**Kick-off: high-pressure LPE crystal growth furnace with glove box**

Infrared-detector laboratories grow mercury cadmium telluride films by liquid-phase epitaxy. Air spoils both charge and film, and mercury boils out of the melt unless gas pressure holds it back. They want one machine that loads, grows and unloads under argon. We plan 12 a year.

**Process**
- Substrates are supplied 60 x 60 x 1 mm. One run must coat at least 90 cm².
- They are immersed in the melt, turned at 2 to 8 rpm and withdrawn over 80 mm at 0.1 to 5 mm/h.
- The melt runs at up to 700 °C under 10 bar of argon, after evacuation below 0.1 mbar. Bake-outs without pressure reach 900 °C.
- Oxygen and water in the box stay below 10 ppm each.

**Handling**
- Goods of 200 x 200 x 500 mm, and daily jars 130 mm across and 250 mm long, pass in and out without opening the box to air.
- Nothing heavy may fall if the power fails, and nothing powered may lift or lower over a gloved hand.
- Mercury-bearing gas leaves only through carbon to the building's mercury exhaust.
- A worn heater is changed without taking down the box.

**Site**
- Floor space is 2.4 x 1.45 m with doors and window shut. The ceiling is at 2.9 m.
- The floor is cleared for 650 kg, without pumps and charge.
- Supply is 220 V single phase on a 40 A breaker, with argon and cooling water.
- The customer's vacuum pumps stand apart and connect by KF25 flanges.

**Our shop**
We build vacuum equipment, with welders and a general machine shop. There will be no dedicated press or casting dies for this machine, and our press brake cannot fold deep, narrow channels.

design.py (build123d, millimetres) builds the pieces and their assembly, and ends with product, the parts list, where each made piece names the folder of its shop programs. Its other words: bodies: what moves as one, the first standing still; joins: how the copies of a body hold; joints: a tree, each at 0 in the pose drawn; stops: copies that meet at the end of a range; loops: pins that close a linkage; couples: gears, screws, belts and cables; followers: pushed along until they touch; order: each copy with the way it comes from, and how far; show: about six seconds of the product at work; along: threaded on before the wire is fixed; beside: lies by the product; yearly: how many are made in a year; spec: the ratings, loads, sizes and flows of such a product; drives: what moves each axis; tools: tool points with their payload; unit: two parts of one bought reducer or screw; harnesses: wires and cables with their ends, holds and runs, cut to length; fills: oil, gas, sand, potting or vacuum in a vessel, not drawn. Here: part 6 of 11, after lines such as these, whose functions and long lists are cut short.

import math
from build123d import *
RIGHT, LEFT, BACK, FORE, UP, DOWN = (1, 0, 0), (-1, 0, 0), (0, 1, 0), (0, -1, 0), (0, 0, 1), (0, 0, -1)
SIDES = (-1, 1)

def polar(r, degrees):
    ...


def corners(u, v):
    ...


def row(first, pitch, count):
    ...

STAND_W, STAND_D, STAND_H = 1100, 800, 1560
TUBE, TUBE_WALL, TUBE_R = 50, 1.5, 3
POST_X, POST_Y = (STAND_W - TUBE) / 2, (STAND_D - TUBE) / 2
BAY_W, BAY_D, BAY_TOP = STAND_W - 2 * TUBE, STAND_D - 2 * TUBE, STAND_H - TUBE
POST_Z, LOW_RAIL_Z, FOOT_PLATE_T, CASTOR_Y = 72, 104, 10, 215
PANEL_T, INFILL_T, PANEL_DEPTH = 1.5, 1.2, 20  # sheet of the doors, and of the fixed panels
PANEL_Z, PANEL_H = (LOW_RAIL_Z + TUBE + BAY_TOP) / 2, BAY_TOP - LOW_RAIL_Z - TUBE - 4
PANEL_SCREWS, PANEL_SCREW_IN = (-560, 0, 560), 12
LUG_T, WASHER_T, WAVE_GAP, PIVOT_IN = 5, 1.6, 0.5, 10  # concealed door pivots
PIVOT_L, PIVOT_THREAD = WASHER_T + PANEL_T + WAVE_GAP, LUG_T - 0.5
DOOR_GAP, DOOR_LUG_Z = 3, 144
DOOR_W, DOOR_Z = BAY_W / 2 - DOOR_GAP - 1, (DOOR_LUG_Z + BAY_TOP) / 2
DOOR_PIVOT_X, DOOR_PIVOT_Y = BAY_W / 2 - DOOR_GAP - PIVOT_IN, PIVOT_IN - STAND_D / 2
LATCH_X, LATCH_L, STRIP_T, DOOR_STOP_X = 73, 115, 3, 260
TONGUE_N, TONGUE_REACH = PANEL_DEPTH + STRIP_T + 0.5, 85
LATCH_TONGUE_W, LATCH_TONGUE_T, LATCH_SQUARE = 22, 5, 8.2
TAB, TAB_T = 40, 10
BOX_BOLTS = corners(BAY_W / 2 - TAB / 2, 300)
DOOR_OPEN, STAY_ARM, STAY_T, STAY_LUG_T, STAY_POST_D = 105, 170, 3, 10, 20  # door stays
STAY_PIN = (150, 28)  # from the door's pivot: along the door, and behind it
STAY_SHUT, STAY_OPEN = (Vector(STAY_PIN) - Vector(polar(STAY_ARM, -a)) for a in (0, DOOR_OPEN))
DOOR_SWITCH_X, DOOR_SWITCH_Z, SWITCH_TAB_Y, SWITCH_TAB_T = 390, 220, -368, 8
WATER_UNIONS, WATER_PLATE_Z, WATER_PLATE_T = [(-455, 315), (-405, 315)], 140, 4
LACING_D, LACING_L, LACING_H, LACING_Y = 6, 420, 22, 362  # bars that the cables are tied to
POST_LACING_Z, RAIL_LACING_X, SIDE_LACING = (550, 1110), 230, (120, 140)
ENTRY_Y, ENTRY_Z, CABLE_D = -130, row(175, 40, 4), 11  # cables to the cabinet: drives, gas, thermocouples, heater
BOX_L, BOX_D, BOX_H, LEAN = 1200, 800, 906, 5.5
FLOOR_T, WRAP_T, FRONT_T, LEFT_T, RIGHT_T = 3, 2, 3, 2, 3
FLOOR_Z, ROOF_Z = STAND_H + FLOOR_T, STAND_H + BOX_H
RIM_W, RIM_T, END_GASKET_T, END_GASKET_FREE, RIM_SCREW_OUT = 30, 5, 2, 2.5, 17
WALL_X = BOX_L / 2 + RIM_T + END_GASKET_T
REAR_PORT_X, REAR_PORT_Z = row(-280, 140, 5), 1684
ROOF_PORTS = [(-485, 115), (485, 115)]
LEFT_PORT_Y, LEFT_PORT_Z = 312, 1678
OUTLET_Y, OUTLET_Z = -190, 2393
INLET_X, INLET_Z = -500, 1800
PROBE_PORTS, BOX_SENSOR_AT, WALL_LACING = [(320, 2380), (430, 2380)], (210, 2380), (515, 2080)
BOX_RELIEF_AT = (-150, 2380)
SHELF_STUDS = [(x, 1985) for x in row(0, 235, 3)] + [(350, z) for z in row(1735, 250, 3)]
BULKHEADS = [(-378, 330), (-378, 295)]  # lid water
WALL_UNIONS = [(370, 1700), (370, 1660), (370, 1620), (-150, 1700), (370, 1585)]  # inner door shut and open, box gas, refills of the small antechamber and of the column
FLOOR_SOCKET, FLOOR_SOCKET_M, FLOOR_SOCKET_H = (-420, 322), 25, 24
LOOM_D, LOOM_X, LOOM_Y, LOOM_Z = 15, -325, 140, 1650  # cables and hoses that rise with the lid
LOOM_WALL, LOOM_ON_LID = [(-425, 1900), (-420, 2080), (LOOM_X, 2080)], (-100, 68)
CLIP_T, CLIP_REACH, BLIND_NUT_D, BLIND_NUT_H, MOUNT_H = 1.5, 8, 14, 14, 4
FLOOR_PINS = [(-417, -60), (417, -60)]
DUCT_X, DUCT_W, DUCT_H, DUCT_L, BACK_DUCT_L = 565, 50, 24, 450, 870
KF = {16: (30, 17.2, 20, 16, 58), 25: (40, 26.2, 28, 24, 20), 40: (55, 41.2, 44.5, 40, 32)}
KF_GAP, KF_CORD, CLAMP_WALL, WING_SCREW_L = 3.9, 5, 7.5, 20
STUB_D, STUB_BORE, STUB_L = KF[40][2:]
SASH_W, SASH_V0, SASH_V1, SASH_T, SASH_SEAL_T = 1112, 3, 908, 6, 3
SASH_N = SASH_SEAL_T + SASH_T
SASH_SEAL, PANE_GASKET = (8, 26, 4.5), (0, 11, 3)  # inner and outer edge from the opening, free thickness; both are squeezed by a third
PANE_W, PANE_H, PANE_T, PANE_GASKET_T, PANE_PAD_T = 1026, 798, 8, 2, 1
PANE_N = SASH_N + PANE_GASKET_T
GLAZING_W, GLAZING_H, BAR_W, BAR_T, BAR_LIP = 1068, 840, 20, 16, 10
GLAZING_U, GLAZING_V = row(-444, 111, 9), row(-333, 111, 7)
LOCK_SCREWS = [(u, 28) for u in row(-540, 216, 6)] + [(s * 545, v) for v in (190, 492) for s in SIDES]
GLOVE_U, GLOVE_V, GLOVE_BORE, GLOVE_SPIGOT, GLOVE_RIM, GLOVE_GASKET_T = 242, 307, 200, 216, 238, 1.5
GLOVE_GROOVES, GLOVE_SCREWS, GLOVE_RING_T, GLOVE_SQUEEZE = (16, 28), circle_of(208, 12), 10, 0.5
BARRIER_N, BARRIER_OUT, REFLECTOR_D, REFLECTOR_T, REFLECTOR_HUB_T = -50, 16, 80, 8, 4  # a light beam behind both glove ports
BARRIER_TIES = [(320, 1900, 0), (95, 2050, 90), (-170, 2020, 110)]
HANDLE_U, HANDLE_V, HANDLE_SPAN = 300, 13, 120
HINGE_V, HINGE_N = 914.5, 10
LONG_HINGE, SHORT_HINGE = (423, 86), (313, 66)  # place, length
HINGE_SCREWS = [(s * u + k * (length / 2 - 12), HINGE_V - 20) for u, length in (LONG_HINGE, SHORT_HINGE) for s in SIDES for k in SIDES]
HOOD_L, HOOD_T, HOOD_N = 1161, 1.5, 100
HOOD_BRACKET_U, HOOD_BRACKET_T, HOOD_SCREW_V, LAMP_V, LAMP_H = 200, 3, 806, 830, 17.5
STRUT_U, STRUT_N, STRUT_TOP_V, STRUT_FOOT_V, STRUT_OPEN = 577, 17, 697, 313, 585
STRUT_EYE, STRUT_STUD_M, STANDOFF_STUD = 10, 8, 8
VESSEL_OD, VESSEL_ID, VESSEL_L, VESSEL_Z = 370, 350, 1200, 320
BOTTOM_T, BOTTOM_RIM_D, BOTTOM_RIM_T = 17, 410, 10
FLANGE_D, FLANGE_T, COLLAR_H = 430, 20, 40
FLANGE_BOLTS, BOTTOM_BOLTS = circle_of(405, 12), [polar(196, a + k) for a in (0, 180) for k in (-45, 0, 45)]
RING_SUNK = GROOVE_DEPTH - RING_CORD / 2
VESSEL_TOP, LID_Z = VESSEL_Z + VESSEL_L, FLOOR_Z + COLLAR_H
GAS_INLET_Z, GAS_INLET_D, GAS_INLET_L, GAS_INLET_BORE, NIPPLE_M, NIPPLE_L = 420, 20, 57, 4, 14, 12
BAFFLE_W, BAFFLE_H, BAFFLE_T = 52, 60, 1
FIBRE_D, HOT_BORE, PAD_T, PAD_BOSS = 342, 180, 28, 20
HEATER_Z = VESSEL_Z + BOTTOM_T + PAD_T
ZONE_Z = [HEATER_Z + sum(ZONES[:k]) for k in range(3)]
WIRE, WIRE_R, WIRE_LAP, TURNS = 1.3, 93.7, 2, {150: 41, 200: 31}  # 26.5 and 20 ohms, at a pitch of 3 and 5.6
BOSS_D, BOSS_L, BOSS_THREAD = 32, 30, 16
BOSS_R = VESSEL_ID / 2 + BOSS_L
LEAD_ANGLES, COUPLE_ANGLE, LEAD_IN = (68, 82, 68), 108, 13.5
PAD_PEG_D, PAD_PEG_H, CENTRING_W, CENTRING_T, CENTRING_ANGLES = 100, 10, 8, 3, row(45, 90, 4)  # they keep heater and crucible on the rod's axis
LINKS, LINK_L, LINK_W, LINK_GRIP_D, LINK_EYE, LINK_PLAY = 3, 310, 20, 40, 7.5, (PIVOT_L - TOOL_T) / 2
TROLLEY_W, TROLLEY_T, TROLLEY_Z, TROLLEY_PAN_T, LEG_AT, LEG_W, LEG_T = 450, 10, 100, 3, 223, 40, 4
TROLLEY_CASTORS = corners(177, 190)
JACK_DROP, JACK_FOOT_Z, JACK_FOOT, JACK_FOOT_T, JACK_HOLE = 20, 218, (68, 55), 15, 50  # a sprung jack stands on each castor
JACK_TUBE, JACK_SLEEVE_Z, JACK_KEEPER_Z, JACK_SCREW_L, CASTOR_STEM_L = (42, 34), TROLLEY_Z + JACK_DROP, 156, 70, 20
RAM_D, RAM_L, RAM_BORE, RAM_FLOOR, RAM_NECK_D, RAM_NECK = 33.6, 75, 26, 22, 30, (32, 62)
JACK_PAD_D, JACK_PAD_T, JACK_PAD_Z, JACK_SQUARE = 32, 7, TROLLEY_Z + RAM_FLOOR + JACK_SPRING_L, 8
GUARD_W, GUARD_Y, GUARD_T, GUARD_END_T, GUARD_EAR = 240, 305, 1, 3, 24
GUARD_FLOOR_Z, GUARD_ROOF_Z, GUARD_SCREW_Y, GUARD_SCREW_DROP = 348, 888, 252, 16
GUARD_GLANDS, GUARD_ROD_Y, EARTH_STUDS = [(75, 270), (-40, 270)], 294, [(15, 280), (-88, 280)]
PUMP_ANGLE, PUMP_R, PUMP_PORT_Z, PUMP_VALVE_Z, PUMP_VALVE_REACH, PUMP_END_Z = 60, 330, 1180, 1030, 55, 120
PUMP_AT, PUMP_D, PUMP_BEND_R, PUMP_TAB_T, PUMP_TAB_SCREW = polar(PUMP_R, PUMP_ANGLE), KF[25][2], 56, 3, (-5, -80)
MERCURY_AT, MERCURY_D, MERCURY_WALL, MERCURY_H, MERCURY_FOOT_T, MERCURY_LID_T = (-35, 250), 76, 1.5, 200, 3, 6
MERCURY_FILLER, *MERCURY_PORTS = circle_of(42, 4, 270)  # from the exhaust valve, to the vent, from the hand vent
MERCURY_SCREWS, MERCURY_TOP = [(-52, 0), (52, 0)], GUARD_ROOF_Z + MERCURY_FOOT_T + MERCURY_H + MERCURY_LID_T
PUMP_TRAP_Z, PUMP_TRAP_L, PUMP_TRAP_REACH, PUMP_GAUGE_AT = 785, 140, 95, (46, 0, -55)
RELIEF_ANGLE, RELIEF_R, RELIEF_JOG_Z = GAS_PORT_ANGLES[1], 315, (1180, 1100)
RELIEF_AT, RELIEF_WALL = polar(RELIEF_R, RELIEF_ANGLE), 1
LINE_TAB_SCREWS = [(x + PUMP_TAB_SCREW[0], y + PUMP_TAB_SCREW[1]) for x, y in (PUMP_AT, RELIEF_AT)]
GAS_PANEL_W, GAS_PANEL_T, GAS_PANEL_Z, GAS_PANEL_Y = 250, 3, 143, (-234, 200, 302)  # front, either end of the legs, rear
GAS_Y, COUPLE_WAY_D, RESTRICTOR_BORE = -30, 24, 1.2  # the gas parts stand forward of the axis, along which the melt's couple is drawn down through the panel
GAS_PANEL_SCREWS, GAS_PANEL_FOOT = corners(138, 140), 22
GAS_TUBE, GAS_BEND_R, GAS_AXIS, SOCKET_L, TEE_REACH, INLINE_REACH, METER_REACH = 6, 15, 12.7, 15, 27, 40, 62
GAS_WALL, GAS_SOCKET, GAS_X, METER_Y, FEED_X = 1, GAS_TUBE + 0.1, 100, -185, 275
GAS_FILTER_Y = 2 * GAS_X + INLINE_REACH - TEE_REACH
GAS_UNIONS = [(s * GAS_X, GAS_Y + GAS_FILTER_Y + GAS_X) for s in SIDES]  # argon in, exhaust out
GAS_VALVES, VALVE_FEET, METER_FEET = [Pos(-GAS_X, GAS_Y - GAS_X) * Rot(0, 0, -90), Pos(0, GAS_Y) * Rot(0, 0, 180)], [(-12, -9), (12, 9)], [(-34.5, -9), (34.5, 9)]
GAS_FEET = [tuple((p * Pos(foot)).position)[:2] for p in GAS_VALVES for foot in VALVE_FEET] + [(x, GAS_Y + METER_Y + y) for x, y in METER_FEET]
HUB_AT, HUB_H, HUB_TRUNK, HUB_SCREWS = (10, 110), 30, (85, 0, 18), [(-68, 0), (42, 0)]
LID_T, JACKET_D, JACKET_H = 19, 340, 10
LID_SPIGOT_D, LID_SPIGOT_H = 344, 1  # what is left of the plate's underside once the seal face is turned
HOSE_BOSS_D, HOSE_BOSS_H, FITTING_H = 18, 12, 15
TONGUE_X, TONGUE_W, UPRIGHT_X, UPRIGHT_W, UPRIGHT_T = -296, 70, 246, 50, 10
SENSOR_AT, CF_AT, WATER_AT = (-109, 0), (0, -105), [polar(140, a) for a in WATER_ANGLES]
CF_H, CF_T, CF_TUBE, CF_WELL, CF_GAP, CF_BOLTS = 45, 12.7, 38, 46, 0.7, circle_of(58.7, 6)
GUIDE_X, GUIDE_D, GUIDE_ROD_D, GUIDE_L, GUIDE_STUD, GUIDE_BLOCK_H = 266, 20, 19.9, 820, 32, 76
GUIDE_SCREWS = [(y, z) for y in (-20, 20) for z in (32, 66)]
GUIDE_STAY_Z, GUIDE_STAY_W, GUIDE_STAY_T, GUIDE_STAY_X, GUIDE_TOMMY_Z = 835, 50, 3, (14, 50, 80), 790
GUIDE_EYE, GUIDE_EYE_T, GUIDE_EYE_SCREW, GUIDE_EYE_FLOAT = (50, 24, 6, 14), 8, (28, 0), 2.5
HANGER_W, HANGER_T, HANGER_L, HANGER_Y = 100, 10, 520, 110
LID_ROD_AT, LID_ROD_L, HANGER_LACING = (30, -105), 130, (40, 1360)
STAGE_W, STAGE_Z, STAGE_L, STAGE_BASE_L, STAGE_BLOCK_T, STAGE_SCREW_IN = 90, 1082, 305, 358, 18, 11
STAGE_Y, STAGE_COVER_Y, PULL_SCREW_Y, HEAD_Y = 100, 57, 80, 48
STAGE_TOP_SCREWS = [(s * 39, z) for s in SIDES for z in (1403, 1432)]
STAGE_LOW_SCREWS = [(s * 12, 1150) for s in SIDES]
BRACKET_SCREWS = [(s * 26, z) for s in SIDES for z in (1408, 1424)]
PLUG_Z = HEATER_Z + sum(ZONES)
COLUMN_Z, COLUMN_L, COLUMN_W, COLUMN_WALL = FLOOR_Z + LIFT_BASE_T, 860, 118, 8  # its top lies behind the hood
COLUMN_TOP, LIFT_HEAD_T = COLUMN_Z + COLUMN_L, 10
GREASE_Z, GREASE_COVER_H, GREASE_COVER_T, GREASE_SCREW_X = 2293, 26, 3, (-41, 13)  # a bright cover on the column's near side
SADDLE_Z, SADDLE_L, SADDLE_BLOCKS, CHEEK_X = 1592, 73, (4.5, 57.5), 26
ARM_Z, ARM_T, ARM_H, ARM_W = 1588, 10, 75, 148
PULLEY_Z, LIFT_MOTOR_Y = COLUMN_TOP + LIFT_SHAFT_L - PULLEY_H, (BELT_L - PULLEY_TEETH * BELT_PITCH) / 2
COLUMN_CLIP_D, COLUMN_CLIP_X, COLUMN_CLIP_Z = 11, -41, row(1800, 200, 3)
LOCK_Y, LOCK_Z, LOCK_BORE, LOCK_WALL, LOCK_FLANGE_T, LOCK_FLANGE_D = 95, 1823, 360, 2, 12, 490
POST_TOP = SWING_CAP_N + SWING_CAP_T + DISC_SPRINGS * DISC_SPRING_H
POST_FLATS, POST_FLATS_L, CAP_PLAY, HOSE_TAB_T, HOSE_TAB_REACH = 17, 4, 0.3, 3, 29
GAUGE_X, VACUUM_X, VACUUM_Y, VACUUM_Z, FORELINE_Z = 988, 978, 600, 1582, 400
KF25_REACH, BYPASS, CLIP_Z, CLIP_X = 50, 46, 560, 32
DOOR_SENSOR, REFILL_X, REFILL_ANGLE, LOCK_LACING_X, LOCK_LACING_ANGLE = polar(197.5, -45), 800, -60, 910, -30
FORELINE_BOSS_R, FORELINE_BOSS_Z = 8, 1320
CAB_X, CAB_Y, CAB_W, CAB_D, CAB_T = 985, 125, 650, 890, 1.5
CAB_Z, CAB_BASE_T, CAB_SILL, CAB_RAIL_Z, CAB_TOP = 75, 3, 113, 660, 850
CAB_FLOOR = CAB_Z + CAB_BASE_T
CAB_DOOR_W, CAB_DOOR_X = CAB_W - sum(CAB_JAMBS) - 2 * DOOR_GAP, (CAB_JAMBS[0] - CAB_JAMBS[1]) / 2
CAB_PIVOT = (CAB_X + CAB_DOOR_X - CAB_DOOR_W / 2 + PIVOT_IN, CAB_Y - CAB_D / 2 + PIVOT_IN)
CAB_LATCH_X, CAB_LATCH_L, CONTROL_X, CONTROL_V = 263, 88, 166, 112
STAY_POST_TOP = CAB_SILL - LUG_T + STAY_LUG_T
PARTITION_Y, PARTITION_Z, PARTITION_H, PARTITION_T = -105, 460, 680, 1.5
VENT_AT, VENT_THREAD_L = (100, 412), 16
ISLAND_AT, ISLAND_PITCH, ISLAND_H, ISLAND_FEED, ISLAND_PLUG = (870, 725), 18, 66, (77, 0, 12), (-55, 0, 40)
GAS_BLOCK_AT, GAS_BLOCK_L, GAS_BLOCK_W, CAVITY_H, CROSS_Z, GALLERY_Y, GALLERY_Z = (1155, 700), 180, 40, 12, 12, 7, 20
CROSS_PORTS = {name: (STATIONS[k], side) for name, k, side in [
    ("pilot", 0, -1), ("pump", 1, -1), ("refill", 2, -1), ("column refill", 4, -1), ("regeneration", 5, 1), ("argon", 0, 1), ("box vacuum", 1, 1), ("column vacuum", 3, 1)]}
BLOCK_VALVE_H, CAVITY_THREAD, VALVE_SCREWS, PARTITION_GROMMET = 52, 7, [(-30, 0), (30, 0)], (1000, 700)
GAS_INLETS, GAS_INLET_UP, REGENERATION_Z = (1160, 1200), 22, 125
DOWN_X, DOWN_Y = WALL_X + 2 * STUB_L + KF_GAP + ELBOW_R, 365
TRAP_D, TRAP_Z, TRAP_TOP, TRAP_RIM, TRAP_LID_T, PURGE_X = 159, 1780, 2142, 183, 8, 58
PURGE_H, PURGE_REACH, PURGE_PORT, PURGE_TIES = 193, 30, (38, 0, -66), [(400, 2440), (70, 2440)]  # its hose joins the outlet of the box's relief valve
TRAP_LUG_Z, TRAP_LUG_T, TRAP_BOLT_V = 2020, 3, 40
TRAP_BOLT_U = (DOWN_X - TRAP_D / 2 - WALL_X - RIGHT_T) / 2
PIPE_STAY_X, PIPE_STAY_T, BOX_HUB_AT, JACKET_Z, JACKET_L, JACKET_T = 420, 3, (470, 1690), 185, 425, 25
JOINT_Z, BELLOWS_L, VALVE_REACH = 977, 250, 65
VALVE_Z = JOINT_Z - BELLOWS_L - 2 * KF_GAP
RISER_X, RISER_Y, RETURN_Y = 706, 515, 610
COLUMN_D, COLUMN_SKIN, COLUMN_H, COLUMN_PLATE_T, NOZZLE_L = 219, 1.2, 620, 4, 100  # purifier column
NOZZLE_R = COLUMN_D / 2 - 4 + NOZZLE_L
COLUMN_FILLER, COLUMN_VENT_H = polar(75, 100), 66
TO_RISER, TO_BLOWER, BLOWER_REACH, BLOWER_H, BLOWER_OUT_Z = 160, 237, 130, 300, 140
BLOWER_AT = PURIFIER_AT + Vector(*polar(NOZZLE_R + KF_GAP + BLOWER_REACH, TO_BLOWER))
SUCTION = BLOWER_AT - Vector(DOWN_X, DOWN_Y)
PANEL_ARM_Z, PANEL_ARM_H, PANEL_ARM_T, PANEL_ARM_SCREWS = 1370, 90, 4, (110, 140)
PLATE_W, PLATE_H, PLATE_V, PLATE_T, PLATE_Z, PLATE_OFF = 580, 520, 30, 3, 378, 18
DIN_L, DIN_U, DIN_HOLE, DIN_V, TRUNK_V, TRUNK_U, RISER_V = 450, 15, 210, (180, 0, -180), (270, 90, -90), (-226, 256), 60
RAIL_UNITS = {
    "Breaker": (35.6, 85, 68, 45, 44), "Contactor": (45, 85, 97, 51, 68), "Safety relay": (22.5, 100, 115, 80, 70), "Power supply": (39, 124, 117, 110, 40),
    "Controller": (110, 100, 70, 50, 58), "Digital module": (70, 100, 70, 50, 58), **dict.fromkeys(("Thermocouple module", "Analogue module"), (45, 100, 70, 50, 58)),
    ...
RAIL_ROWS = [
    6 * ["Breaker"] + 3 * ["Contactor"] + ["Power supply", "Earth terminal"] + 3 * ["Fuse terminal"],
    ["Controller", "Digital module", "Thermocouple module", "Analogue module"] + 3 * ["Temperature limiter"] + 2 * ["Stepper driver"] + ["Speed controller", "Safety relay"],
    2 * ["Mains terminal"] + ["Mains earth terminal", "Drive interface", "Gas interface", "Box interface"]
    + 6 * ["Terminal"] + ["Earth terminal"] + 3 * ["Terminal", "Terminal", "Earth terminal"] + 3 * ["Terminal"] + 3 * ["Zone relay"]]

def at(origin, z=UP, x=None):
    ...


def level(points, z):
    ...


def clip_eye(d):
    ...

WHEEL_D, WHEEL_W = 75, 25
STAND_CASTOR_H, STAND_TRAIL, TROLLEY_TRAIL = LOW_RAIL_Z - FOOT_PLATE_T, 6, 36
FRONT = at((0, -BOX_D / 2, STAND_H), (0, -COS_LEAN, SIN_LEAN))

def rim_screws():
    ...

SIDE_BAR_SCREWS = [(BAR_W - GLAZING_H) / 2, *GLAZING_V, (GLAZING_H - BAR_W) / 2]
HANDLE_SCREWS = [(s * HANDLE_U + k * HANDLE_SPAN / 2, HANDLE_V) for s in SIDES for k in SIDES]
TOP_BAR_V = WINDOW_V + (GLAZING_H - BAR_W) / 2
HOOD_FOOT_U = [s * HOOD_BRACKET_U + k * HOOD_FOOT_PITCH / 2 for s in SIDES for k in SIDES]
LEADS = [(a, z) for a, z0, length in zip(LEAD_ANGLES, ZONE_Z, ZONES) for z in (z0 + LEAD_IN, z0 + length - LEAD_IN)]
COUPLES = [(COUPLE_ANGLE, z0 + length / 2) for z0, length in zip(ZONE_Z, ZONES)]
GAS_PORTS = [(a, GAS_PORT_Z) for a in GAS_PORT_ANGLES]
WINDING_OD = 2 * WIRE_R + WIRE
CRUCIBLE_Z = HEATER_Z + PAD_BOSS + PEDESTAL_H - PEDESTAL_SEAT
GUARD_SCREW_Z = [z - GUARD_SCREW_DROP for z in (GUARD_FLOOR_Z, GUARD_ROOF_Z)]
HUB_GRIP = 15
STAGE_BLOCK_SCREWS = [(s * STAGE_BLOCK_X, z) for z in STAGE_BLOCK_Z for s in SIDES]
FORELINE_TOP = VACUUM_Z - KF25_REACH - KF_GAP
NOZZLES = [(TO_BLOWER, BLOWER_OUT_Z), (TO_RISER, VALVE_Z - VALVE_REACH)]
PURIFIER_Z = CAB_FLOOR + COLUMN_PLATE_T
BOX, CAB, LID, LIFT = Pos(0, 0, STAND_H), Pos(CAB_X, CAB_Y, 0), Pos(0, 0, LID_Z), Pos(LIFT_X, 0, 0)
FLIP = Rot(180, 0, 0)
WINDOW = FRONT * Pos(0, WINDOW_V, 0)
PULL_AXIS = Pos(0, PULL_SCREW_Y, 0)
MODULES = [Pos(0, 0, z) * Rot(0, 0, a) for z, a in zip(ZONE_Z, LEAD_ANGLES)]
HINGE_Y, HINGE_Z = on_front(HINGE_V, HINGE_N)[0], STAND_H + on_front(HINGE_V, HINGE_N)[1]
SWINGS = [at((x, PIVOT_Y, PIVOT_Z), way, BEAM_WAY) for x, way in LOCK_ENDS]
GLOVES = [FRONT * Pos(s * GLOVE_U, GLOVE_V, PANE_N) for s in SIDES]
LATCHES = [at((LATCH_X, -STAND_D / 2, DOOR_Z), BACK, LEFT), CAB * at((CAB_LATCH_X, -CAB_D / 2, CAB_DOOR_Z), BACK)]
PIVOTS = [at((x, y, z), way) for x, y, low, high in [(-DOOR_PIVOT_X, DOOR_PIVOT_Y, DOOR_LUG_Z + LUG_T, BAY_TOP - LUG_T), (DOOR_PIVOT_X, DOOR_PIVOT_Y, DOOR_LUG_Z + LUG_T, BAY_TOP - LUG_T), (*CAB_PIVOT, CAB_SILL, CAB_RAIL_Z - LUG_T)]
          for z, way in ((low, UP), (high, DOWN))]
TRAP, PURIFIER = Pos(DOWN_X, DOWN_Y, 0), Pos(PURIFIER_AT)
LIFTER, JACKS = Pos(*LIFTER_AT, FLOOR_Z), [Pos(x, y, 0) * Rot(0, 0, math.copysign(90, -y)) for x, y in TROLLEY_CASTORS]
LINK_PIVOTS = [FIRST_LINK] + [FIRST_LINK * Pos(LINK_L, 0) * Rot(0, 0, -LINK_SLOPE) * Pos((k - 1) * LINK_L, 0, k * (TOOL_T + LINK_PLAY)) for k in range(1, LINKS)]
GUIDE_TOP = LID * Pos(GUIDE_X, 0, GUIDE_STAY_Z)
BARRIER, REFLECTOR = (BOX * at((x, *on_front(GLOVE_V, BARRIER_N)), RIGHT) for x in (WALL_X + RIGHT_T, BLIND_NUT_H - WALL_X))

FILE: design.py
GAS_PANEL, GAS_LEVEL, MERCURY = Pos(0, 0, GAS_PANEL_Z), Pos(0, GAS_Y, GAS_PANEL_Z + GAS_AXIS), Pos(MERCURY_AT)
GUARD_ENTRIES = [at((x, y, GUARD_FLOOR_Z - GUARD_END_T), DOWN) for x, y in GUARD_GLANDS]
EARTHS = [Pos(*EARTH_STUDS[0], GUARD_FLOOR_Z), at((*EARTH_STUDS[1], GUARD_FLOOR_Z - GUARD_END_T), DOWN), at((-190, BAY_D / 2, LOW_RAIL_Z + TUBE / 2), FORE)]
STAY_NUT_Z, STAY_Z = BAY_TOP - LUG_T - WASHER_T - PANEL_T, BAY_TOP - STAY_LUG_T - PIVOT_L
STAY_FEET = [(s * (DOOR_PIVOT_X - STAY_ARM), DOOR_PIVOT_Y) for s in SIDES]
STAY_PINS = [(s * (DOOR_PIVOT_X - STAY_PIN[0]), DOOR_PIVOT_Y + STAY_PIN[1]) for s in SIDES]
CAB_STAY_FOOT, CAB_STAY_POST = Pos(CAB_PIVOT) * Pos(STAY_ARM, 0), Pos(CAB_PIVOT) * Pos(STAY_PIN)
CAB_STAY_NUT_Z, CAB_STAY_Z = CAB_SILL + WASHER_T + PANEL_T, STAY_POST_TOP + PIVOT_L
LOOM_POSTS = [at((x - clip_eye(LOOM_D)[0], BOX_D / 2 - WRAP_T - BLIND_NUT_H, z), FORE) for x, z in LOOM_WALL] + [LID * at((*LOOM_ON_LID, LID_T + JACKET_H + BLIND_NUT_H), UP, BACK)]
LOOM_CLIPS = [*LOOM_POSTS[:-1], Pos(LOOM_X - clip_eye(LOOM_D)[0], LOOM_Y, LOOM_Z), LOOM_POSTS[-1]]
COLUMN_CLIPS = [LIFT * at((COLUMN_CLIP_X, COLUMN_W / 2, z), BACK, LEFT) for z in COLUMN_CLIP_Z]
STAGE_FOOT = PULL_AXIS * Pos(0, 0, STAGE_Z) * Rot(0, 180, 0)
LIFT_DRIVE, ARM = LIFT * Pos(0, LIFT_MOTOR_Y, COLUMN_TOP), LIFT * Pos(CHEEK_X, 0, ARM_Z)
PULLEYS = [LIFT * Pos(0, y, PULLEY_Z) for y in (0, LIFT_MOTOR_Y)]
GREASE_COVER = LIFT * at((0, -COLUMN_W / 2, GREASE_Z), FORE)
TIE_MOUNTS = [at((DUCT_X, BOX_D / 2, FLOOR_Z + 14), BACK), Pos(DUCT_X, -200, ROOF_Z), FRONT * at((490, 893, SASH_N), UP, BACK), *[at((STAND_W / 2, -220, z), RIGHT) for z in (1400, 1050)],
              *[at((x, BOX_D / 2, z), BACK, DOWN) for x, z in PURGE_TIES], *[at((WALL_X + RIGHT_T, y, z), RIGHT) * Rot(0, 0, a) for y, z, a in BARRIER_TIES]]
LOCK = at((0, LOCK_Y, LOCK_Z), RIGHT)
HOSE_TABS = [p * Pos(0, 0, POST_TOP) * Rot(0, 0, a) for p, a in zip(SWINGS, (90, -20))]
HOSE_CLIPS = [p * at((0, HOSE_TAB_REACH, HOSE_TAB_T), UP, BACK) for p in HOSE_TABS]
HUBS = [GAS_PANEL * Pos(HUB_AT), at((PIPE_STAY_X + PIPE_STAY_T, *BOX_HUB_AT), RIGHT, DOWN)]
BOX_SENSOR = at((BOX_SENSOR_AT[0], BOX_D / 2 - WRAP_T, BOX_SENSOR_AT[1]), BACK)
WALL_PORTS, INLET_PORTS = [at((WALL_X, y, z), LEFT) for y, z in WALL_UNIONS], [at((x, CAB_Y + CAB_D / 2, CAB_Z + GAS_INLET_UP), BACK) for x in GAS_INLETS]
PARTITION_BACK = CAB_Y + PARTITION_Y + PARTITION_T
ISLAND, GAS_BLOCK, VALVE_GROMMET = (at((x, PARTITION_BACK, z), BACK) for x, z in (ISLAND_AT, GAS_BLOCK_AT, PARTITION_GROMMET))
BLOCK_MOUTHS = [GAS_BLOCK * p for p in [at((x, s * GAS_BLOCK_W / 2, CROSS_Z), (0, s, 0)) for x, s in CROSS_PORTS.values()] + [at((s * GAS_BLOCK_L / 2, GALLERY_Y, GALLERY_Z), (s, 0, 0)) for s in SIDES]]


def radial(r, angle, z):
    return at((*polar(r, angle), z), (*polar(1, angle), 0), UP)


def up(z):
    return Pos(0, 0, z)


def facing(face):
    """The KF flange that is clamped to this one."""
    return face * up(KF_GAP) * FLIP


# KF faces, each looking outward
REAR_FACES = [at((x, BOX_D / 2 - WRAP_T + STUB_L, REAR_PORT_Z), BACK) for x in REAR_PORT_X]
PROBE_FACES = [at((x, BOX_D / 2 - WRAP_T + STUB_L, z), BACK) for x, z in PROBE_PORTS]
ROOF_FACES = [Pos(x, y, ROOF_Z - WRAP_T + STUB_L) for x, y in ROOF_PORTS]
INLET_FACE = at((INLET_X, BOX_D / 2 - WRAP_T + STUB_L, INLET_Z), BACK)
LEFT_FACE = at((-WALL_X - STUB_L, LEFT_PORT_Y, LEFT_PORT_Z), LEFT)
OUTLET_FACE = at((WALL_X + STUB_L, OUTLET_Y, OUTLET_Z), RIGHT)

DOWN_FACE, RISER_FACE = at((DOWN_X, DOWN_Y, JOINT_Z), DOWN, BACK), at((RISER_X, RISER_Y, JOINT_Z), DOWN, BACK)
VALVES = [at((DOWN_X, DOWN_Y, VALVE_Z), DOWN, SUCTION), at((RISER_X, RISER_Y, VALVE_Z), DOWN, (*polar(-1, TO_RISER), 0))]
BLOWER_FACE = Pos(BLOWER_AT) * up(CAB_FLOOR + BLOWER_H)
SUCTION_FACE = VALVES[0] * at((VALVE_REACH + KF_GAP, 0, VALVE_REACH), LEFT)
NOZZLE_FACES = [PURIFIER * radial(NOZZLE_R, angle, z) for angle, z in NOZZLES]
RELIEF_FACE = at((BOX_RELIEF_AT[0], BOX_D / 2 - WRAP_T + STUB_L, BOX_RELIEF_AT[1]), BACK)
FILLER_FACE = PURIFIER * Pos(*COLUMN_FILLER, PURIFIER_Z + COLUMN_H + STUB_L) * Rot(0, 0, 100)
KF40_JOINTS = [*REAR_FACES, ROOF_FACES[1], OUTLET_FACE, INLET_FACE, *NOZZLE_FACES, BLOWER_FACE, SUCTION_FACE, *[p * FLIP for p in VALVES], DOWN_FACE, RISER_FACE, *PROBE_FACES, RELIEF_FACE, FILLER_FACE]
KF25_JOINTS = [at((VACUUM_X, VACUUM_Y - KF25_REACH - KF_GAP, VACUUM_Z), BACK), at((VACUUM_X, VACUUM_Y, FORELINE_TOP), UP, BACK)]
CLAMPS = {size: [p * up(KF_GAP / 2) for p in faces] for size, faces in ((40, KF40_JOINTS), (25, KF25_JOINTS))}
TRAP_CLAMP = TRAP * up(TRAP_TOP + 1) * Rot(0, 0, 90)
TRAP_BOLTS = [(WALL_X + RIGHT_T + TRAP_BOLT_U, TRAP_LUG_Z + s * TRAP_BOLT_V) for s in SIDES]
PLATE = CAB * at((CAB_DOOR_X, PARTITION_Y - PLATE_OFF - PLATE_T, PLATE_Z), FORE)
# Refill of the large antechamber, pump-down of the box, regeneration gas
GAS_BOSSES = [LOCK * radial(LOCK_BORE / 2 - 1, REFILL_ANGLE, REFILL_X), at((VACUUM_X - FORELINE_BOSS_R, VACUUM_Y, FORELINE_BOSS_Z), LEFT), PURIFIER * radial(COLUMN_D / 2 - 2 * COLUMN_SKIN, 0, REGENERATION_Z)]


def on_rails(name):
    """The units of a row stand side by side between two end clamps."""
    places = []
    for v, kinds in zip(DIN_V, RAIL_ROWS):
        u = DIN_U - DIN_L / 2 + 5
        for kind in ["End clamp", *kinds, "End clamp"]:
            if kind == name:
                places.append(PLATE * Pos(u + RAIL_UNITS[kind][0] / 2, v, 0))
            u += RAIL_UNITS[kind][0]
    return places


PLACES = {
    # Stand
    "Front post": [Pos(s * POST_X, -POST_Y, POST_Z) * Rot(0, 0, a) for s, a in ((-1, 0), (1, 90))],
    "Rear post": [Pos(s * POST_X, POST_Y, POST_Z) * Rot(0, 0, a) for s, a in ((-1, -90), (1, 180))],
    "Long top rail": [Rot(0, 0, a) * Pos(0, -POST_Y, STAND_H - TUBE / 2) for a in (0, 180)],
    "Short top rail": [Rot(0, 0, a) * Pos(0, -POST_X, STAND_H - TUBE / 2) for a in (-90, 90)],
    "Side rail": [Pos(s * POST_X, 0, LOW_RAIL_Z + TUBE / 2) * Rot(0, 0, 90) for s in SIDES],
    "Rear rail": [Pos(0, POST_Y, LOW_RAIL_Z + TUBE / 2)],
    "Foot plate": [Pos(p) for p in level(corners(POST_X, POST_Y), POST_Z) + level(corners(POST_X, CASTOR_Y), LOW_RAIL_Z)],
    "Box tab": [Pos(x, y, STAND_H) for x, y in BOX_BOLTS],
    "Door lug": [Pos(s * DOOR_PIVOT_X, DOOR_PIVOT_Y, z) for s in SIDES for z in (DOOR_LUG_Z, BAY_TOP - LUG_T)],
    "Door stop": [at((s * DOOR_STOP_X, PANEL_DEPTH - STAND_D / 2, BAY_TOP - PIVOT_IN), BACK) for s in SIDES],
    "Panel arm": [Pos(STAND_W / 2, -POST_Y, PANEL_ARM_Z + s * (PANEL_ARM_H - PANEL_ARM_T) / 2) for s in SIDES],
    "Stay lug": [Pos(x, y, BAY_TOP) for x, y in STAY_PINS],
    "Switch tab": [at((DOOR_SWITCH_X, SWITCH_TAB_Y, DOOR_SWITCH_Z), BACK)],
    "Water plate": [up(WATER_PLATE_Z)],
    "Stand lacing bar": [*[at((-BAY_W / 2, LACING_Y, z), RIGHT, UP) for z in POST_LACING_Z], *[Pos(s * RAIL_LACING_X, LACING_Y, LOW_RAIL_Z + TUBE) for s in SIDES],
                         at((BAY_W / 2, *SIDE_LACING), LEFT)],
    "Door switch": [at((DOOR_SWITCH_X, PANEL_T + 1.5 - STAND_D / 2, DOOR_SWITCH_Z), BACK)],
    "Flow switch": [Pos(*WATER_UNIONS[1], WATER_PLATE_Z)],
    "Levelling foot": [Pos(x, y, 0) for x, y in corners(POST_X, POST_Y)],
    "Foot nut": [at((x, y, POST_Z - FOOT_PLATE_T), DOWN) for x, y in corners(POST_X, POST_Y)],
    "Stand castor": [Pos(x, y, 0) for x, y in corners(POST_X, CASTOR_Y)],
    "Stand wheel": [at((x - STAND_TRAIL, y, WHEEL_D / 2), BACK) for x, y in corners(POST_X, CASTOR_Y)],
    "Side panel": [at((-STAND_W / 2, 0, PANEL_Z), RIGHT)],
    "Entry panel": [at((STAND_W / 2, 0, PANEL_Z), LEFT)],
    "Grommet": [at((STAND_W / 2, ENTRY_Y, z), RIGHT) for z in ENTRY_Z] + [VALVE_GROMMET],
    "Rear panel": [at((0, STAND_D / 2, PANEL_Z), FORE)],
    "Side panel screw": [at((x, y, PANEL_Z + z), (0, -y / abs(y), 0)) for x, y in corners(STAND_W / 2 - PANEL_SCREW_IN, BAY_D / 2 - INFILL_T) for z in PANEL_SCREWS],
    "Rear panel screw": [at((s * (BAY_W / 2 - INFILL_T), STAND_D / 2 - PANEL_SCREW_IN, PANEL_Z + z), (-s, 0, 0)) for s in SIDES for z in PANEL_SCREWS],
    "Left door": [at((-DOOR_W / 2 - 1, -STAND_D / 2, DOOR_Z), BACK)],
    "Door strip": [Pos(0, PANEL_DEPTH - STAND_D / 2, DOOR_Z)],
    "Right door": [at((DOOR_W / 2 + 1, -STAND_D / 2, DOOR_Z), BACK)],
    "Pivot washer": PIVOTS,
    "Wave washer": [p * up(WASHER_T + PANEL_T) for p in PIVOTS],
    "Pivot screw": [p * up(PIVOT_L) for p in PIVOTS],
    "Stay nut": [at((x, y, STAY_NUT_Z), DOWN) for x, y in STAY_FEET] + [CAB_STAY_FOOT * up(CAB_STAY_NUT_Z)],
    "Door stay": [at((x, y, STAY_Z), UP, (-s * STAY_SHUT.X, STAY_SHUT.Y, 0)) for s, (x, y) in zip(SIDES, STAY_FEET)] + [CAB_STAY_FOOT * at((0, 0, CAB_STAY_Z - STAY_T), UP, STAY_SHUT)],
    "Stay screw": [at(p, DOWN) for p in level(STAY_FEET, STAY_NUT_Z - 2 - PIVOT_L) + level(STAY_PINS, STAY_Z)]
                  + [CAB_STAY_FOOT * up(CAB_STAY_NUT_Z + 2 + PIVOT_L), CAB_STAY_POST * up(CAB_STAY_Z)],
    "Stand latch": LATCHES[:1],
    "Stand latch barrel": LATCHES[:1],
    "Stand latch tongue": [LATCHES[0] * up(TONGUE_N)],
    "Latch screw": [p * Pos(0, s * (length / 2 - 12), PANEL_T) for p, length in zip(LATCHES, (LATCH_L, CAB_LATCH_L)) for s in SIDES],
    "Tongue screw": [p * up(TONGUE_N + LATCH_TONGUE_T) for p in LATCHES],
    # Glove box
    "Box floor": [BOX],
    "Box wrap": [BOX],
    "Box front": [FRONT],
    "End flange": [BOX * Pos(s * (BOX_L + RIM_T) / 2, 0, 0) for s in SIDES],
    "End gasket": [BOX * Pos(s * (WALL_X - END_GASKET_T / 2), 0, 0) for s in SIDES],
    "Left sheet": [BOX * Pos(-WALL_X, 0, 0)],
    "Right sheet": [BOX * Pos(WALL_X, 0, 0)],
    "End screw": [BOX * at((s * (WALL_X + t), y, z), (s, 0, 0)) for s, t in zip(SIDES, (LEFT_T, RIGHT_T)) for y, z in rim_screws()],
    "Roof duct": [Pos(DUCT_X, BOX_D / 2 + DUCT_H, ROOF_Z)],
    "Back duct": [at((DUCT_X, BOX_D / 2, ROOF_Z - 1), BACK, LEFT)],
    "Box nut": [Pos(x, y, STAND_H) for x, y in BOX_BOLTS],
    "Shelf pin": [at((x, BOX_D / 2, z), FORE) for x, z in SHELF_STUDS],
    "Floor pin": [at((x, y, STAND_H - 1), DOWN) for x, y in FLOOR_PINS],
    "Water union": [Pos(p) for p in level(BULKHEADS, FLOOR_Z) + level(WATER_UNIONS[:1], WATER_PLATE_Z)],
    "Wall union": WALL_PORTS,
    "Inlet union": INLET_PORTS,
    "Floor union nut": [at(p, DOWN) for p in level(BULKHEADS, STAND_H) + level(WATER_UNIONS, WATER_PLATE_Z - WATER_PLATE_T) + level(GAS_UNIONS, GAS_PANEL_Z - GAS_PANEL_T)],
    "Wall union nut": [p * up(-RIGHT_T) * FLIP for p in WALL_PORTS],
    "Inlet union nut": [p * up(-CAB_BASE_T) * FLIP for p in INLET_PORTS],
    "Sensor boss": [BOX_SENSOR],
    "Wall lacing bar": [at((WALL_LACING[0], BOX_D / 2, WALL_LACING[1]), BACK, UP)],
    "Floor feedthrough": [Pos(*FLOOR_SOCKET, FLOOR_Z)],
    "Floor feedthrough nut": [at((*FLOOR_SOCKET, STAND_H), DOWN)],
    "Loom post": [p * FLIP for p in LOOM_POSTS],
    "Loom clip": LOOM_CLIPS,
    "Tie mount": TIE_MOUNTS,
    "Loom clip screw": [p * up(2 * CLIP_T) for p in LOOM_CLIPS],
    "Box bolt": [at((x, y, STAND_H - TAB_T), DOWN) for x, y in BOX_BOLTS],
    "Blind nut": [FRONT * Pos(u, v, SASH_SEAL_T) * FLIP for u, v in LOCK_SCREWS],
    "KF40 stub": [*REAR_FACES, *ROOF_FACES, INLET_FACE, LEFT_FACE, OUTLET_FACE, facing(INLET_FACE), RISER_FACE, facing(BLOWER_FACE), SUCTION_FACE, *PROBE_FACES, RELIEF_FACE, FILLER_FACE],
    "KF40 ring": KF40_JOINTS,
    "KF40 clamp": CLAMPS[40],
    "KF40 clamp jaw": [p * FLIP for p in CLAMPS[40]],
    "KF40 blank": [facing(p) for p in REAR_FACES[1:] + ROOF_FACES[1:] + [FILLER_FACE]],
    "Box feedthrough": [facing(REAR_FACES[0])],
    "Oxygen probe": [facing(PROBE_FACES[0])],
    "Box relief valve": [facing(RELIEF_FACE)],
    "Moisture probe": [facing(PROBE_FACES[1])],
    "Box pressure sensor": [BOX_SENSOR * up(BOSS_L)],
    "Port plug": [ROOF_FACES[0], LEFT_FACE],
    "Box filter": [at((WALL_X, OUTLET_Y, OUTLET_Z), LEFT), at((INLET_X, BOX_D / 2 - WRAP_T, INLET_Z), FORE)],
    "Glove barrier": [BARRIER],
    "Barrier boss": [BARRIER * FLIP],
    "Reflector": [REFLECTOR],
    "Reflector post": [REFLECTOR * FLIP],
    "Reflector screw": [REFLECTOR * up(REFLECTOR_HUB_T)],
    # Window
    "Sash seal": [WINDOW * up((SASH_SEAL_T - SASH_SEAL[2]) / 2)],
    "Sash": [FRONT * up(SASH_SEAL_T)],
    "Pane gasket": [WINDOW * up(SASH_N + (PANE_GASKET_T - PANE_GASKET[2]) / 2)],
    "Pane": [WINDOW * up(PANE_N)],
    "Pane pad": [WINDOW * up(PANE_N + PANE_T)],
    "Bottom glazing bar": [WINDOW * Pos(0, (BAR_W - GLAZING_H) / 2, SASH_N)],
    "Top glazing bar": [FRONT * Pos(0, TOP_BAR_V, SASH_N) * Rot(0, 0, 180)],
    "Side glazing bar": [WINDOW * Pos(s * (GLAZING_W - BAR_W) / 2, 0, SASH_N) * Rot(0, 0, s * 90) for s in SIDES],
    "Glazing screw": [WINDOW * Pos(u, v, SASH_N + BAR_T) for s in SIDES for u, v in [(u, s * (GLAZING_H - BAR_W) / 2) for u in GLAZING_U] + [(s * (GLAZING_W - BAR_W) / 2, v) for v in SIDE_BAR_SCREWS]],
    "Lock screw": [FRONT * Pos(u, v, SASH_N) for u, v in LOCK_SCREWS],
    "Glove port": [p * up(PANE_T + GLOVE_GASKET_T) for p in GLOVES],
    "Glove port gasket": [p * up(n - GLOVE_SQUEEZE / 2) for n in (PANE_T, -GLOVE_GASKET_T) for p in GLOVES],
    "Glove port ring": [p * up(-GLOVE_GASKET_T) for p in GLOVES],
    "Glove port screw": [p * Pos(x, y, -GLOVE_GASKET_T - GLOVE_RING_T) * FLIP for p in GLOVES for x, y in GLOVE_SCREWS],
    "Glove ring": [p * up(PANE_T + GLOVE_GASKET_T + z) for p in GLOVES for z in GLOVE_GROOVES],
    "Window handle": [FRONT * Pos(s * HANDLE_U, HANDLE_V, SASH_N) for s in SIDES],
    "Handle screw": [FRONT * Pos(u, v, SASH_SEAL_T) * FLIP for u, v in HANDLE_SCREWS],
    "Long roof leaf": [Pos(s * LONG_HINGE[0], HINGE_Y, HINGE_Z) for s in SIDES],
    "Long sash leaf": [FRONT * Pos(s * LONG_HINGE[0], HINGE_V, HINGE_N) for s in SIDES],
    "Short roof leaf": [Pos(s * SHORT_HINGE[0], HINGE_Y, HINGE_Z) for s in SIDES],
    "Short sash leaf": [FRONT * Pos(s * SHORT_HINGE[0], HINGE_V, HINGE_N) for s in SIDES],
    "Hinge screw": [FRONT * Pos(u, v, HINGE_N + 1) for u, v in HINGE_SCREWS],
    "Hood": [FRONT],
    "Hood cap": [FRONT * Pos(s * (HOOD_L + HOOD_T) / 2, 0, 0) for s in SIDES],
    "Hood bracket": [FRONT * Pos(s * HOOD_BRACKET_U, 0, 0) for s in SIDES],
    "Hood bracket screw": [FRONT * Pos(u, TOP_BAR_V, SASH_N + BAR_T + HOOD_BRACKET_T) for u in HOOD_FOOT_U],
    "Hood screw": [FRONT * Pos(s * HOOD_BRACKET_U, HOOD_SCREW_V, HOOD_N) for s in SIDES],
    "Lamp": [FRONT * Pos(0, LAMP_V, HOOD_N - HOOD_T - HOOD_BRACKET_T) * FLIP],
    "Lamp screw": [FRONT * Pos(s * HOOD_BRACKET_U, LAMP_V, HOOD_N - HOOD_T - HOOD_BRACKET_T - LAMP_H) * FLIP for s in SIDES],
    "Gas spring tube": [FRONT * at((s * STRUT_U, STRUT_TOP_V, STRUT_N), FORE) for s in SIDES],
    "Gas spring rod": [FRONT * at((s * STRUT_U, STRUT_FOOT_V, STRUT_N), BACK) for s in SIDES],
    "Upper standoff": [FRONT * at((s * GLAZING_W / 2, STRUT_TOP_V, STRUT_N), (s, 0, 0)) for s in SIDES],
    "Lower standoff": [FRONT * at((s * BOX_L / 2, STRUT_FOOT_V, STRUT_N), (-s, 0, 0)) for s in SIDES],
    "Strut screw": [FRONT * at((s * (STRUT_U + k * STRUT_EYE / 2), v, STRUT_N), (s * k, 0, 0)) for v, k in ((STRUT_TOP_V, 1), (STRUT_FOOT_V, -1)) for s in SIDES],
    # Vessel, heater and trolley
    "Collar": [up(FLOOR_Z), BOX * FLIP],
    "Vessel shell": [up(VESSEL_Z)],
    "Vessel flange": [up(VESSEL_TOP - FLANGE_T)],
    "Vessel bottom": [up(VESSEL_Z)],
    "Gas inlet": [at((VESSEL_ID / 2, 0, GAS_INLET_Z), RIGHT)],
    "Vessel boss": [radial(VESSEL_ID / 2, a, z) for a, z in LEADS + COUPLES + GAS_PORTS],
    "Vessel seal": [up(LID_Z - RING_SUNK), up(VESSEL_TOP + RING_SUNK)],
    "Vessel bolt": [at((x, y, VESSEL_TOP - FLANGE_T), DOWN) for x, y in FLANGE_BOLTS],
    "Bottom bolt": [Pos(x, y, VESSEL_Z + BOTTOM_RIM_T) for x, y in BOTTOM_BOLTS],
    "Centring strip": [radial(math.sqrt(VESSEL_ID ** 2 - CENTRING_W ** 2) / 2, a, HEATER_Z - PAD_T / 2) for a in CENTRING_ANGLES],
    "Inlet baffle": [radial(math.sqrt(VESSEL_ID ** 2 - BAFFLE_W ** 2) / 2, 0, GAS_INLET_Z)],
    "Fibre pad": [up(VESSEL_Z + BOTTOM_T)],
    "End fibre ring": [up(z) for z in ZONE_Z[::2]],
    "Middle fibre ring": [up(ZONE_Z[1])],
    "Fibre throat": [up(PLUG_Z)],
    "End muffle": MODULES[::2],
    "Middle muffle": [MODULES[1]],
    "End winding": [p * up(LEAD_IN) * Rot(0, 0, -WIRE_LAP) for p in MODULES[::2]],
    "Middle winding": [MODULES[1] * up(LEAD_IN) * Rot(0, 0, -WIRE_LAP)],
    "Heater terminal": [radial(WINDING_OD / 2, a, z) for a, z in LEADS],
    "Heater tail": [up(z) * Rot(0, 0, a) for a, z in LEADS],
    "Power feedthrough": [radial(BOSS_R, a, z) for a, z in LEADS],
    "Thermocouple": [radial(BOSS_R, a, z) for a, z in COUPLES],
    "Safety valve": [radial(BOSS_R, *GAS_PORTS[1])],
    "Relief line": [Rot(0, 0, RELIEF_ANGLE)],
    "Hand vent": [radial(BOSS_R, *GAS_PORTS[2])],
    "Vessel gauge": [radial(BOSS_R, *GAS_PORTS[3])],
    "Exhaust valve": [radial(BOSS_R, *GAS_PORTS[0])],
    "Pedestal": [up(HEATER_Z + PAD_BOSS)],
    "Crucible": [up(CRUCIBLE_Z)],
    "Melt couple": [at((0, 0, VESSEL_Z), DOWN)],
    "Crucible lifter": [LIFTER],
    "Lifter wing": [LIFTER * Rot(0, 0, 90)],
    "Lifter link": [p * up(LINK_PLAY) for p in LINK_PIVOTS],
    "Link screw": [p * up(PIVOT_L) for p in LINK_PIVOTS],
    "Trolley plate": [up(VESSEL_Z)],
    "Trolley leg": [Rot(0, 0, a) * Pos(-LEG_AT, -LEG_AT, TROLLEY_Z + TROLLEY_PAN_T) for a in row(0, 90, 4)],
    "Trolley pan": [up(TROLLEY_Z)],
    "Trolley castor": [Pos(x, y, 0) for x, y in TROLLEY_CASTORS],
    "Trolley wheel": [at((x - TROLLEY_TRAIL, y, WHEEL_D / 2), BACK) for x, y in TROLLEY_CASTORS],
    "Trolley nut": [p * up(JACK_FOOT_Z + JACK_FOOT_T) for p in JACKS],
    "Jack foot": [at((s * (LEG_AT - LEG_T), k * (LEG_AT - LEG_T), JACK_FOOT_Z + JACK_FOOT_T / 2), (0, 0, s * k), (-s, 0, 0)) for s, k in corners(1, 1)],
    "Jack sleeve": [p * up(JACK_SLEEVE_Z) for p in JACKS],
    "Jack ram": [p * up(TROLLEY_Z) for p in JACKS],
    "Jack spring": [p * up(TROLLEY_Z + RAM_FLOOR) for p in JACKS],
    "Jack screw": [p * up(JACK_PAD_Z) for p in JACKS],
    "Jack keeper": [p * at((RAM_NECK_D / 2 + 6.5, 0, JACK_KEEPER_Z), RIGHT) for p in JACKS],
    # Terminal guard, pump line and mercury trap
    "Guard floor": [up(GUARD_FLOOR_Z)],
    "Guard roof": [up(GUARD_ROOF_Z)],
    "Guard rod": [Pos(x, GUARD_ROD_Y, GUARD_FLOOR_Z - GUARD_END_T) for x, _ in GUARD_GLANDS],
    "Terminal guard": [Pos(0, 0, 0)],
    "Guard screw": [at((s * GUARD_W / 2, GUARD_SCREW_Y, z), (s, 0, 0)) for s in SIDES for z in GUARD_SCREW_Z],
    "Earth stud": EARTHS,
    "Earth nut": [p * up(4) for p in EARTHS],
    "Pump nozzle": [up(PUMP_PORT_Z) * Rot(0, 0, PUMP_ANGLE)],
    "Pump valve": [Pos(*PUMP_AT, PUMP_VALVE_Z)],
    "Pump line": [Pos(*PUMP_AT, PUMP_END_Z + KF[25][4])],
    "Pump trap": [Pos(*PUMP_AT, PUMP_TRAP_Z)],
    "Pump line tab": [Pos(x, y, VESSEL_Z - TROLLEY_T) for x, y in (PUMP_AT, RELIEF_AT)],

    "Pump line screw": [at((x, y, VESSEL_Z - TROLLEY_T - PUMP_TAB_T), DOWN) for x, y in LINE_TAB_SCREWS],
    "Mercury trap foot": [MERCURY * up(GUARD_ROOF_Z)],
    "Mercury trap shell": [MERCURY * up(GUARD_ROOF_Z + MERCURY_FOOT_T)],
    "Mercury trap lid": [MERCURY * up(MERCURY_TOP)],
    "Dip tube": [MERCURY * at((*MERCURY_PORTS[1], MERCURY_TOP - MERCURY_LID_T), DOWN)],
    "Filler plug": [MERCURY * Pos(*MERCURY_FILLER, MERCURY_TOP)],
    "Exhaust fitting": [MERCURY * Pos(*MERCURY_PORTS[1], MERCURY_TOP), CAB * at((*VENT_AT, CAB_TOP - VENT_THREAD_L), DOWN), facing(RELIEF_FACE) * at(PURGE_PORT, RIGHT),
                        *[MERCURY * Pos(x, y, MERCURY_TOP) for x, y in MERCURY_PORTS[::2]]],
    "Mercury trap screw": [MERCURY * Pos(x, y, GUARD_ROOF_Z + MERCURY_FOOT_T) for x, y in MERCURY_SCREWS],
    # Gas panel
    "Gas panel": [GAS_PANEL],
    "Gas panel nut": [Pos(x, y, TROLLEY_Z) * FLIP for x, y in GAS_PANEL_SCREWS],
    "Gas panel screw": [Pos(x, y, TROLLEY_Z + TROLLEY_PAN_T + GAS_PANEL_T) for x, y in GAS_PANEL_SCREWS],
    "Argon union": [GAS_PANEL * Pos(GAS_UNIONS[0])],
    "Vent union": [GAS_PANEL * Pos(GAS_UNIONS[1])],
    "Gas filter": [GAS_LEVEL * Pos(-GAS_X, GAS_FILTER_Y)],
    "Check valve": [GAS_LEVEL * Pos(-GAS_X, GAS_X)],
    "Gas tee": [GAS_LEVEL * Pos(-GAS_X, 0) * Rot(0, 0, 90), GAS_LEVEL * Pos(GAS_X, 0)],
    "Gas valve": [GAS_PANEL * p for p in GAS_VALVES],
    "Flow controller": [GAS_PANEL * Pos(0, GAS_Y + METER_Y)],
    "Gas part screw": [GAS_PANEL * at((x, y, -GAS_PANEL_T), DOWN) for x, y in GAS_FEET],
    "Gas link": [GAS_LEVEL * at(fitting, way) * up(reach - SOCKET_L) for fitting, way, reach in (
        ((-GAS_X, 0), RIGHT, TEE_REACH), ((-GAS_X, 0), FORE, TEE_REACH), ((-GAS_X, 0), BACK, TEE_REACH), ((-GAS_X, GAS_X), BACK, INLINE_REACH), ((-GAS_X, GAS_FILTER_Y), BACK, INLINE_REACH))],
    "Meter inlet tube": [GAS_LEVEL],
    "Meter outlet tube": [GAS_LEVEL],
    "Fill restrictor": [GAS_LEVEL * at((INLINE_REACH - SOCKET_L, 0, 0), RIGHT)],
    "Feed line": [GAS_LEVEL],
    "Union nut": [at((VESSEL_ID / 2 + GAS_INLET_L, 0, GAS_INLET_Z), RIGHT)],
    "Distributor": HUBS,
    "Distributor screw": [p * Pos(x, y, HUB_GRIP) for p in HUBS for x, y in HUB_SCREWS],
    # Lid
    "Lid": [LID],
    "Lid bolt": [LID * Pos(x, y, LID_T) for x, y in FLANGE_BOLTS],
    "Water jacket": [LID * up(LID_T)],
    "Water boss": [LID * Pos(x, y, LID_T + JACKET_H) for x, y in WATER_AT],
    "Water fitting": [LID * Pos(x, y, LID_T + JACKET_H + HOSE_BOSS_H) for x, y in WATER_AT],
    "Lid boss": [LID * Pos(*SENSOR_AT, 1)],
    "Pressure transmitter": [LID * Pos(*SENSOR_AT, 1 + BOSS_L)],
    "CF40 neck": [LID * Pos(*CF_AT, CF_H)],
    "CF40 gasket": [LID * Pos(*CF_AT, CF_H - 0.65)],
    "Motor feedthrough": [LID * Pos(*CF_AT, CF_H + CF_GAP) * FLIP],
    "CF40 screw": [LID * Pos(*CF_AT, CF_H + CF_GAP + CF_T) * Pos(x, y, 0) for x, y in CF_BOLTS],
    "Upright": [LID * Pos(UPRIGHT_X, 0, 0)],
    "Hanger": [LID * Pos(0, HANGER_Y, 0)],
    "Hanger lacing bar": [at((HANGER_LACING[0], HANGER_Y + HANGER_T, HANGER_LACING[1]), BACK, UP)],
    "Lid rod": [LID * at((*LID_ROD_AT, -LID_SPIGOT_H), DOWN)],
    "Guide block": [LID * Pos(GUIDE_X, 0, 0)],
    "Guide block screw": [LID * at((UPRIGHT_X - UPRIGHT_T, y, z), LEFT) for y, z in GUIDE_SCREWS],
    "Guide foot": [LID],
    "Guide rod": [LID * Pos(GUIDE_X, 0, 0)],
    "Guide stay": [GUIDE_TOP],
    "Guide eye": [GUIDE_TOP],
    "Guide pin": [GUIDE_TOP * up(GUIDE_EYE_T) * FLIP],
    "Guide stay screw": [GUIDE_TOP * at((*GUIDE_EYE_SCREW, -GUIDE_STAY_T), DOWN)],
    # Pull stage
    "Stage base": [Pos(0, STAGE_Y, STAGE_Z)],
    "Stage top screw": [at((x, STAGE_Y, z), FORE) for x, z in STAGE_TOP_SCREWS],
    "Stage low screw": [at((x, STAGE_Y, z), FORE) for x, z in STAGE_LOW_SCREWS],
    "Stage block screw": [at((x, HANGER_Y, z), BACK) for x, z in STAGE_BLOCK_SCREWS],
    "Stage back screw": [at((x, HANGER_Y, z), BACK) for x, z in BRACKET_SCREWS],
    "Lower stage block": [STAGE_FOOT],
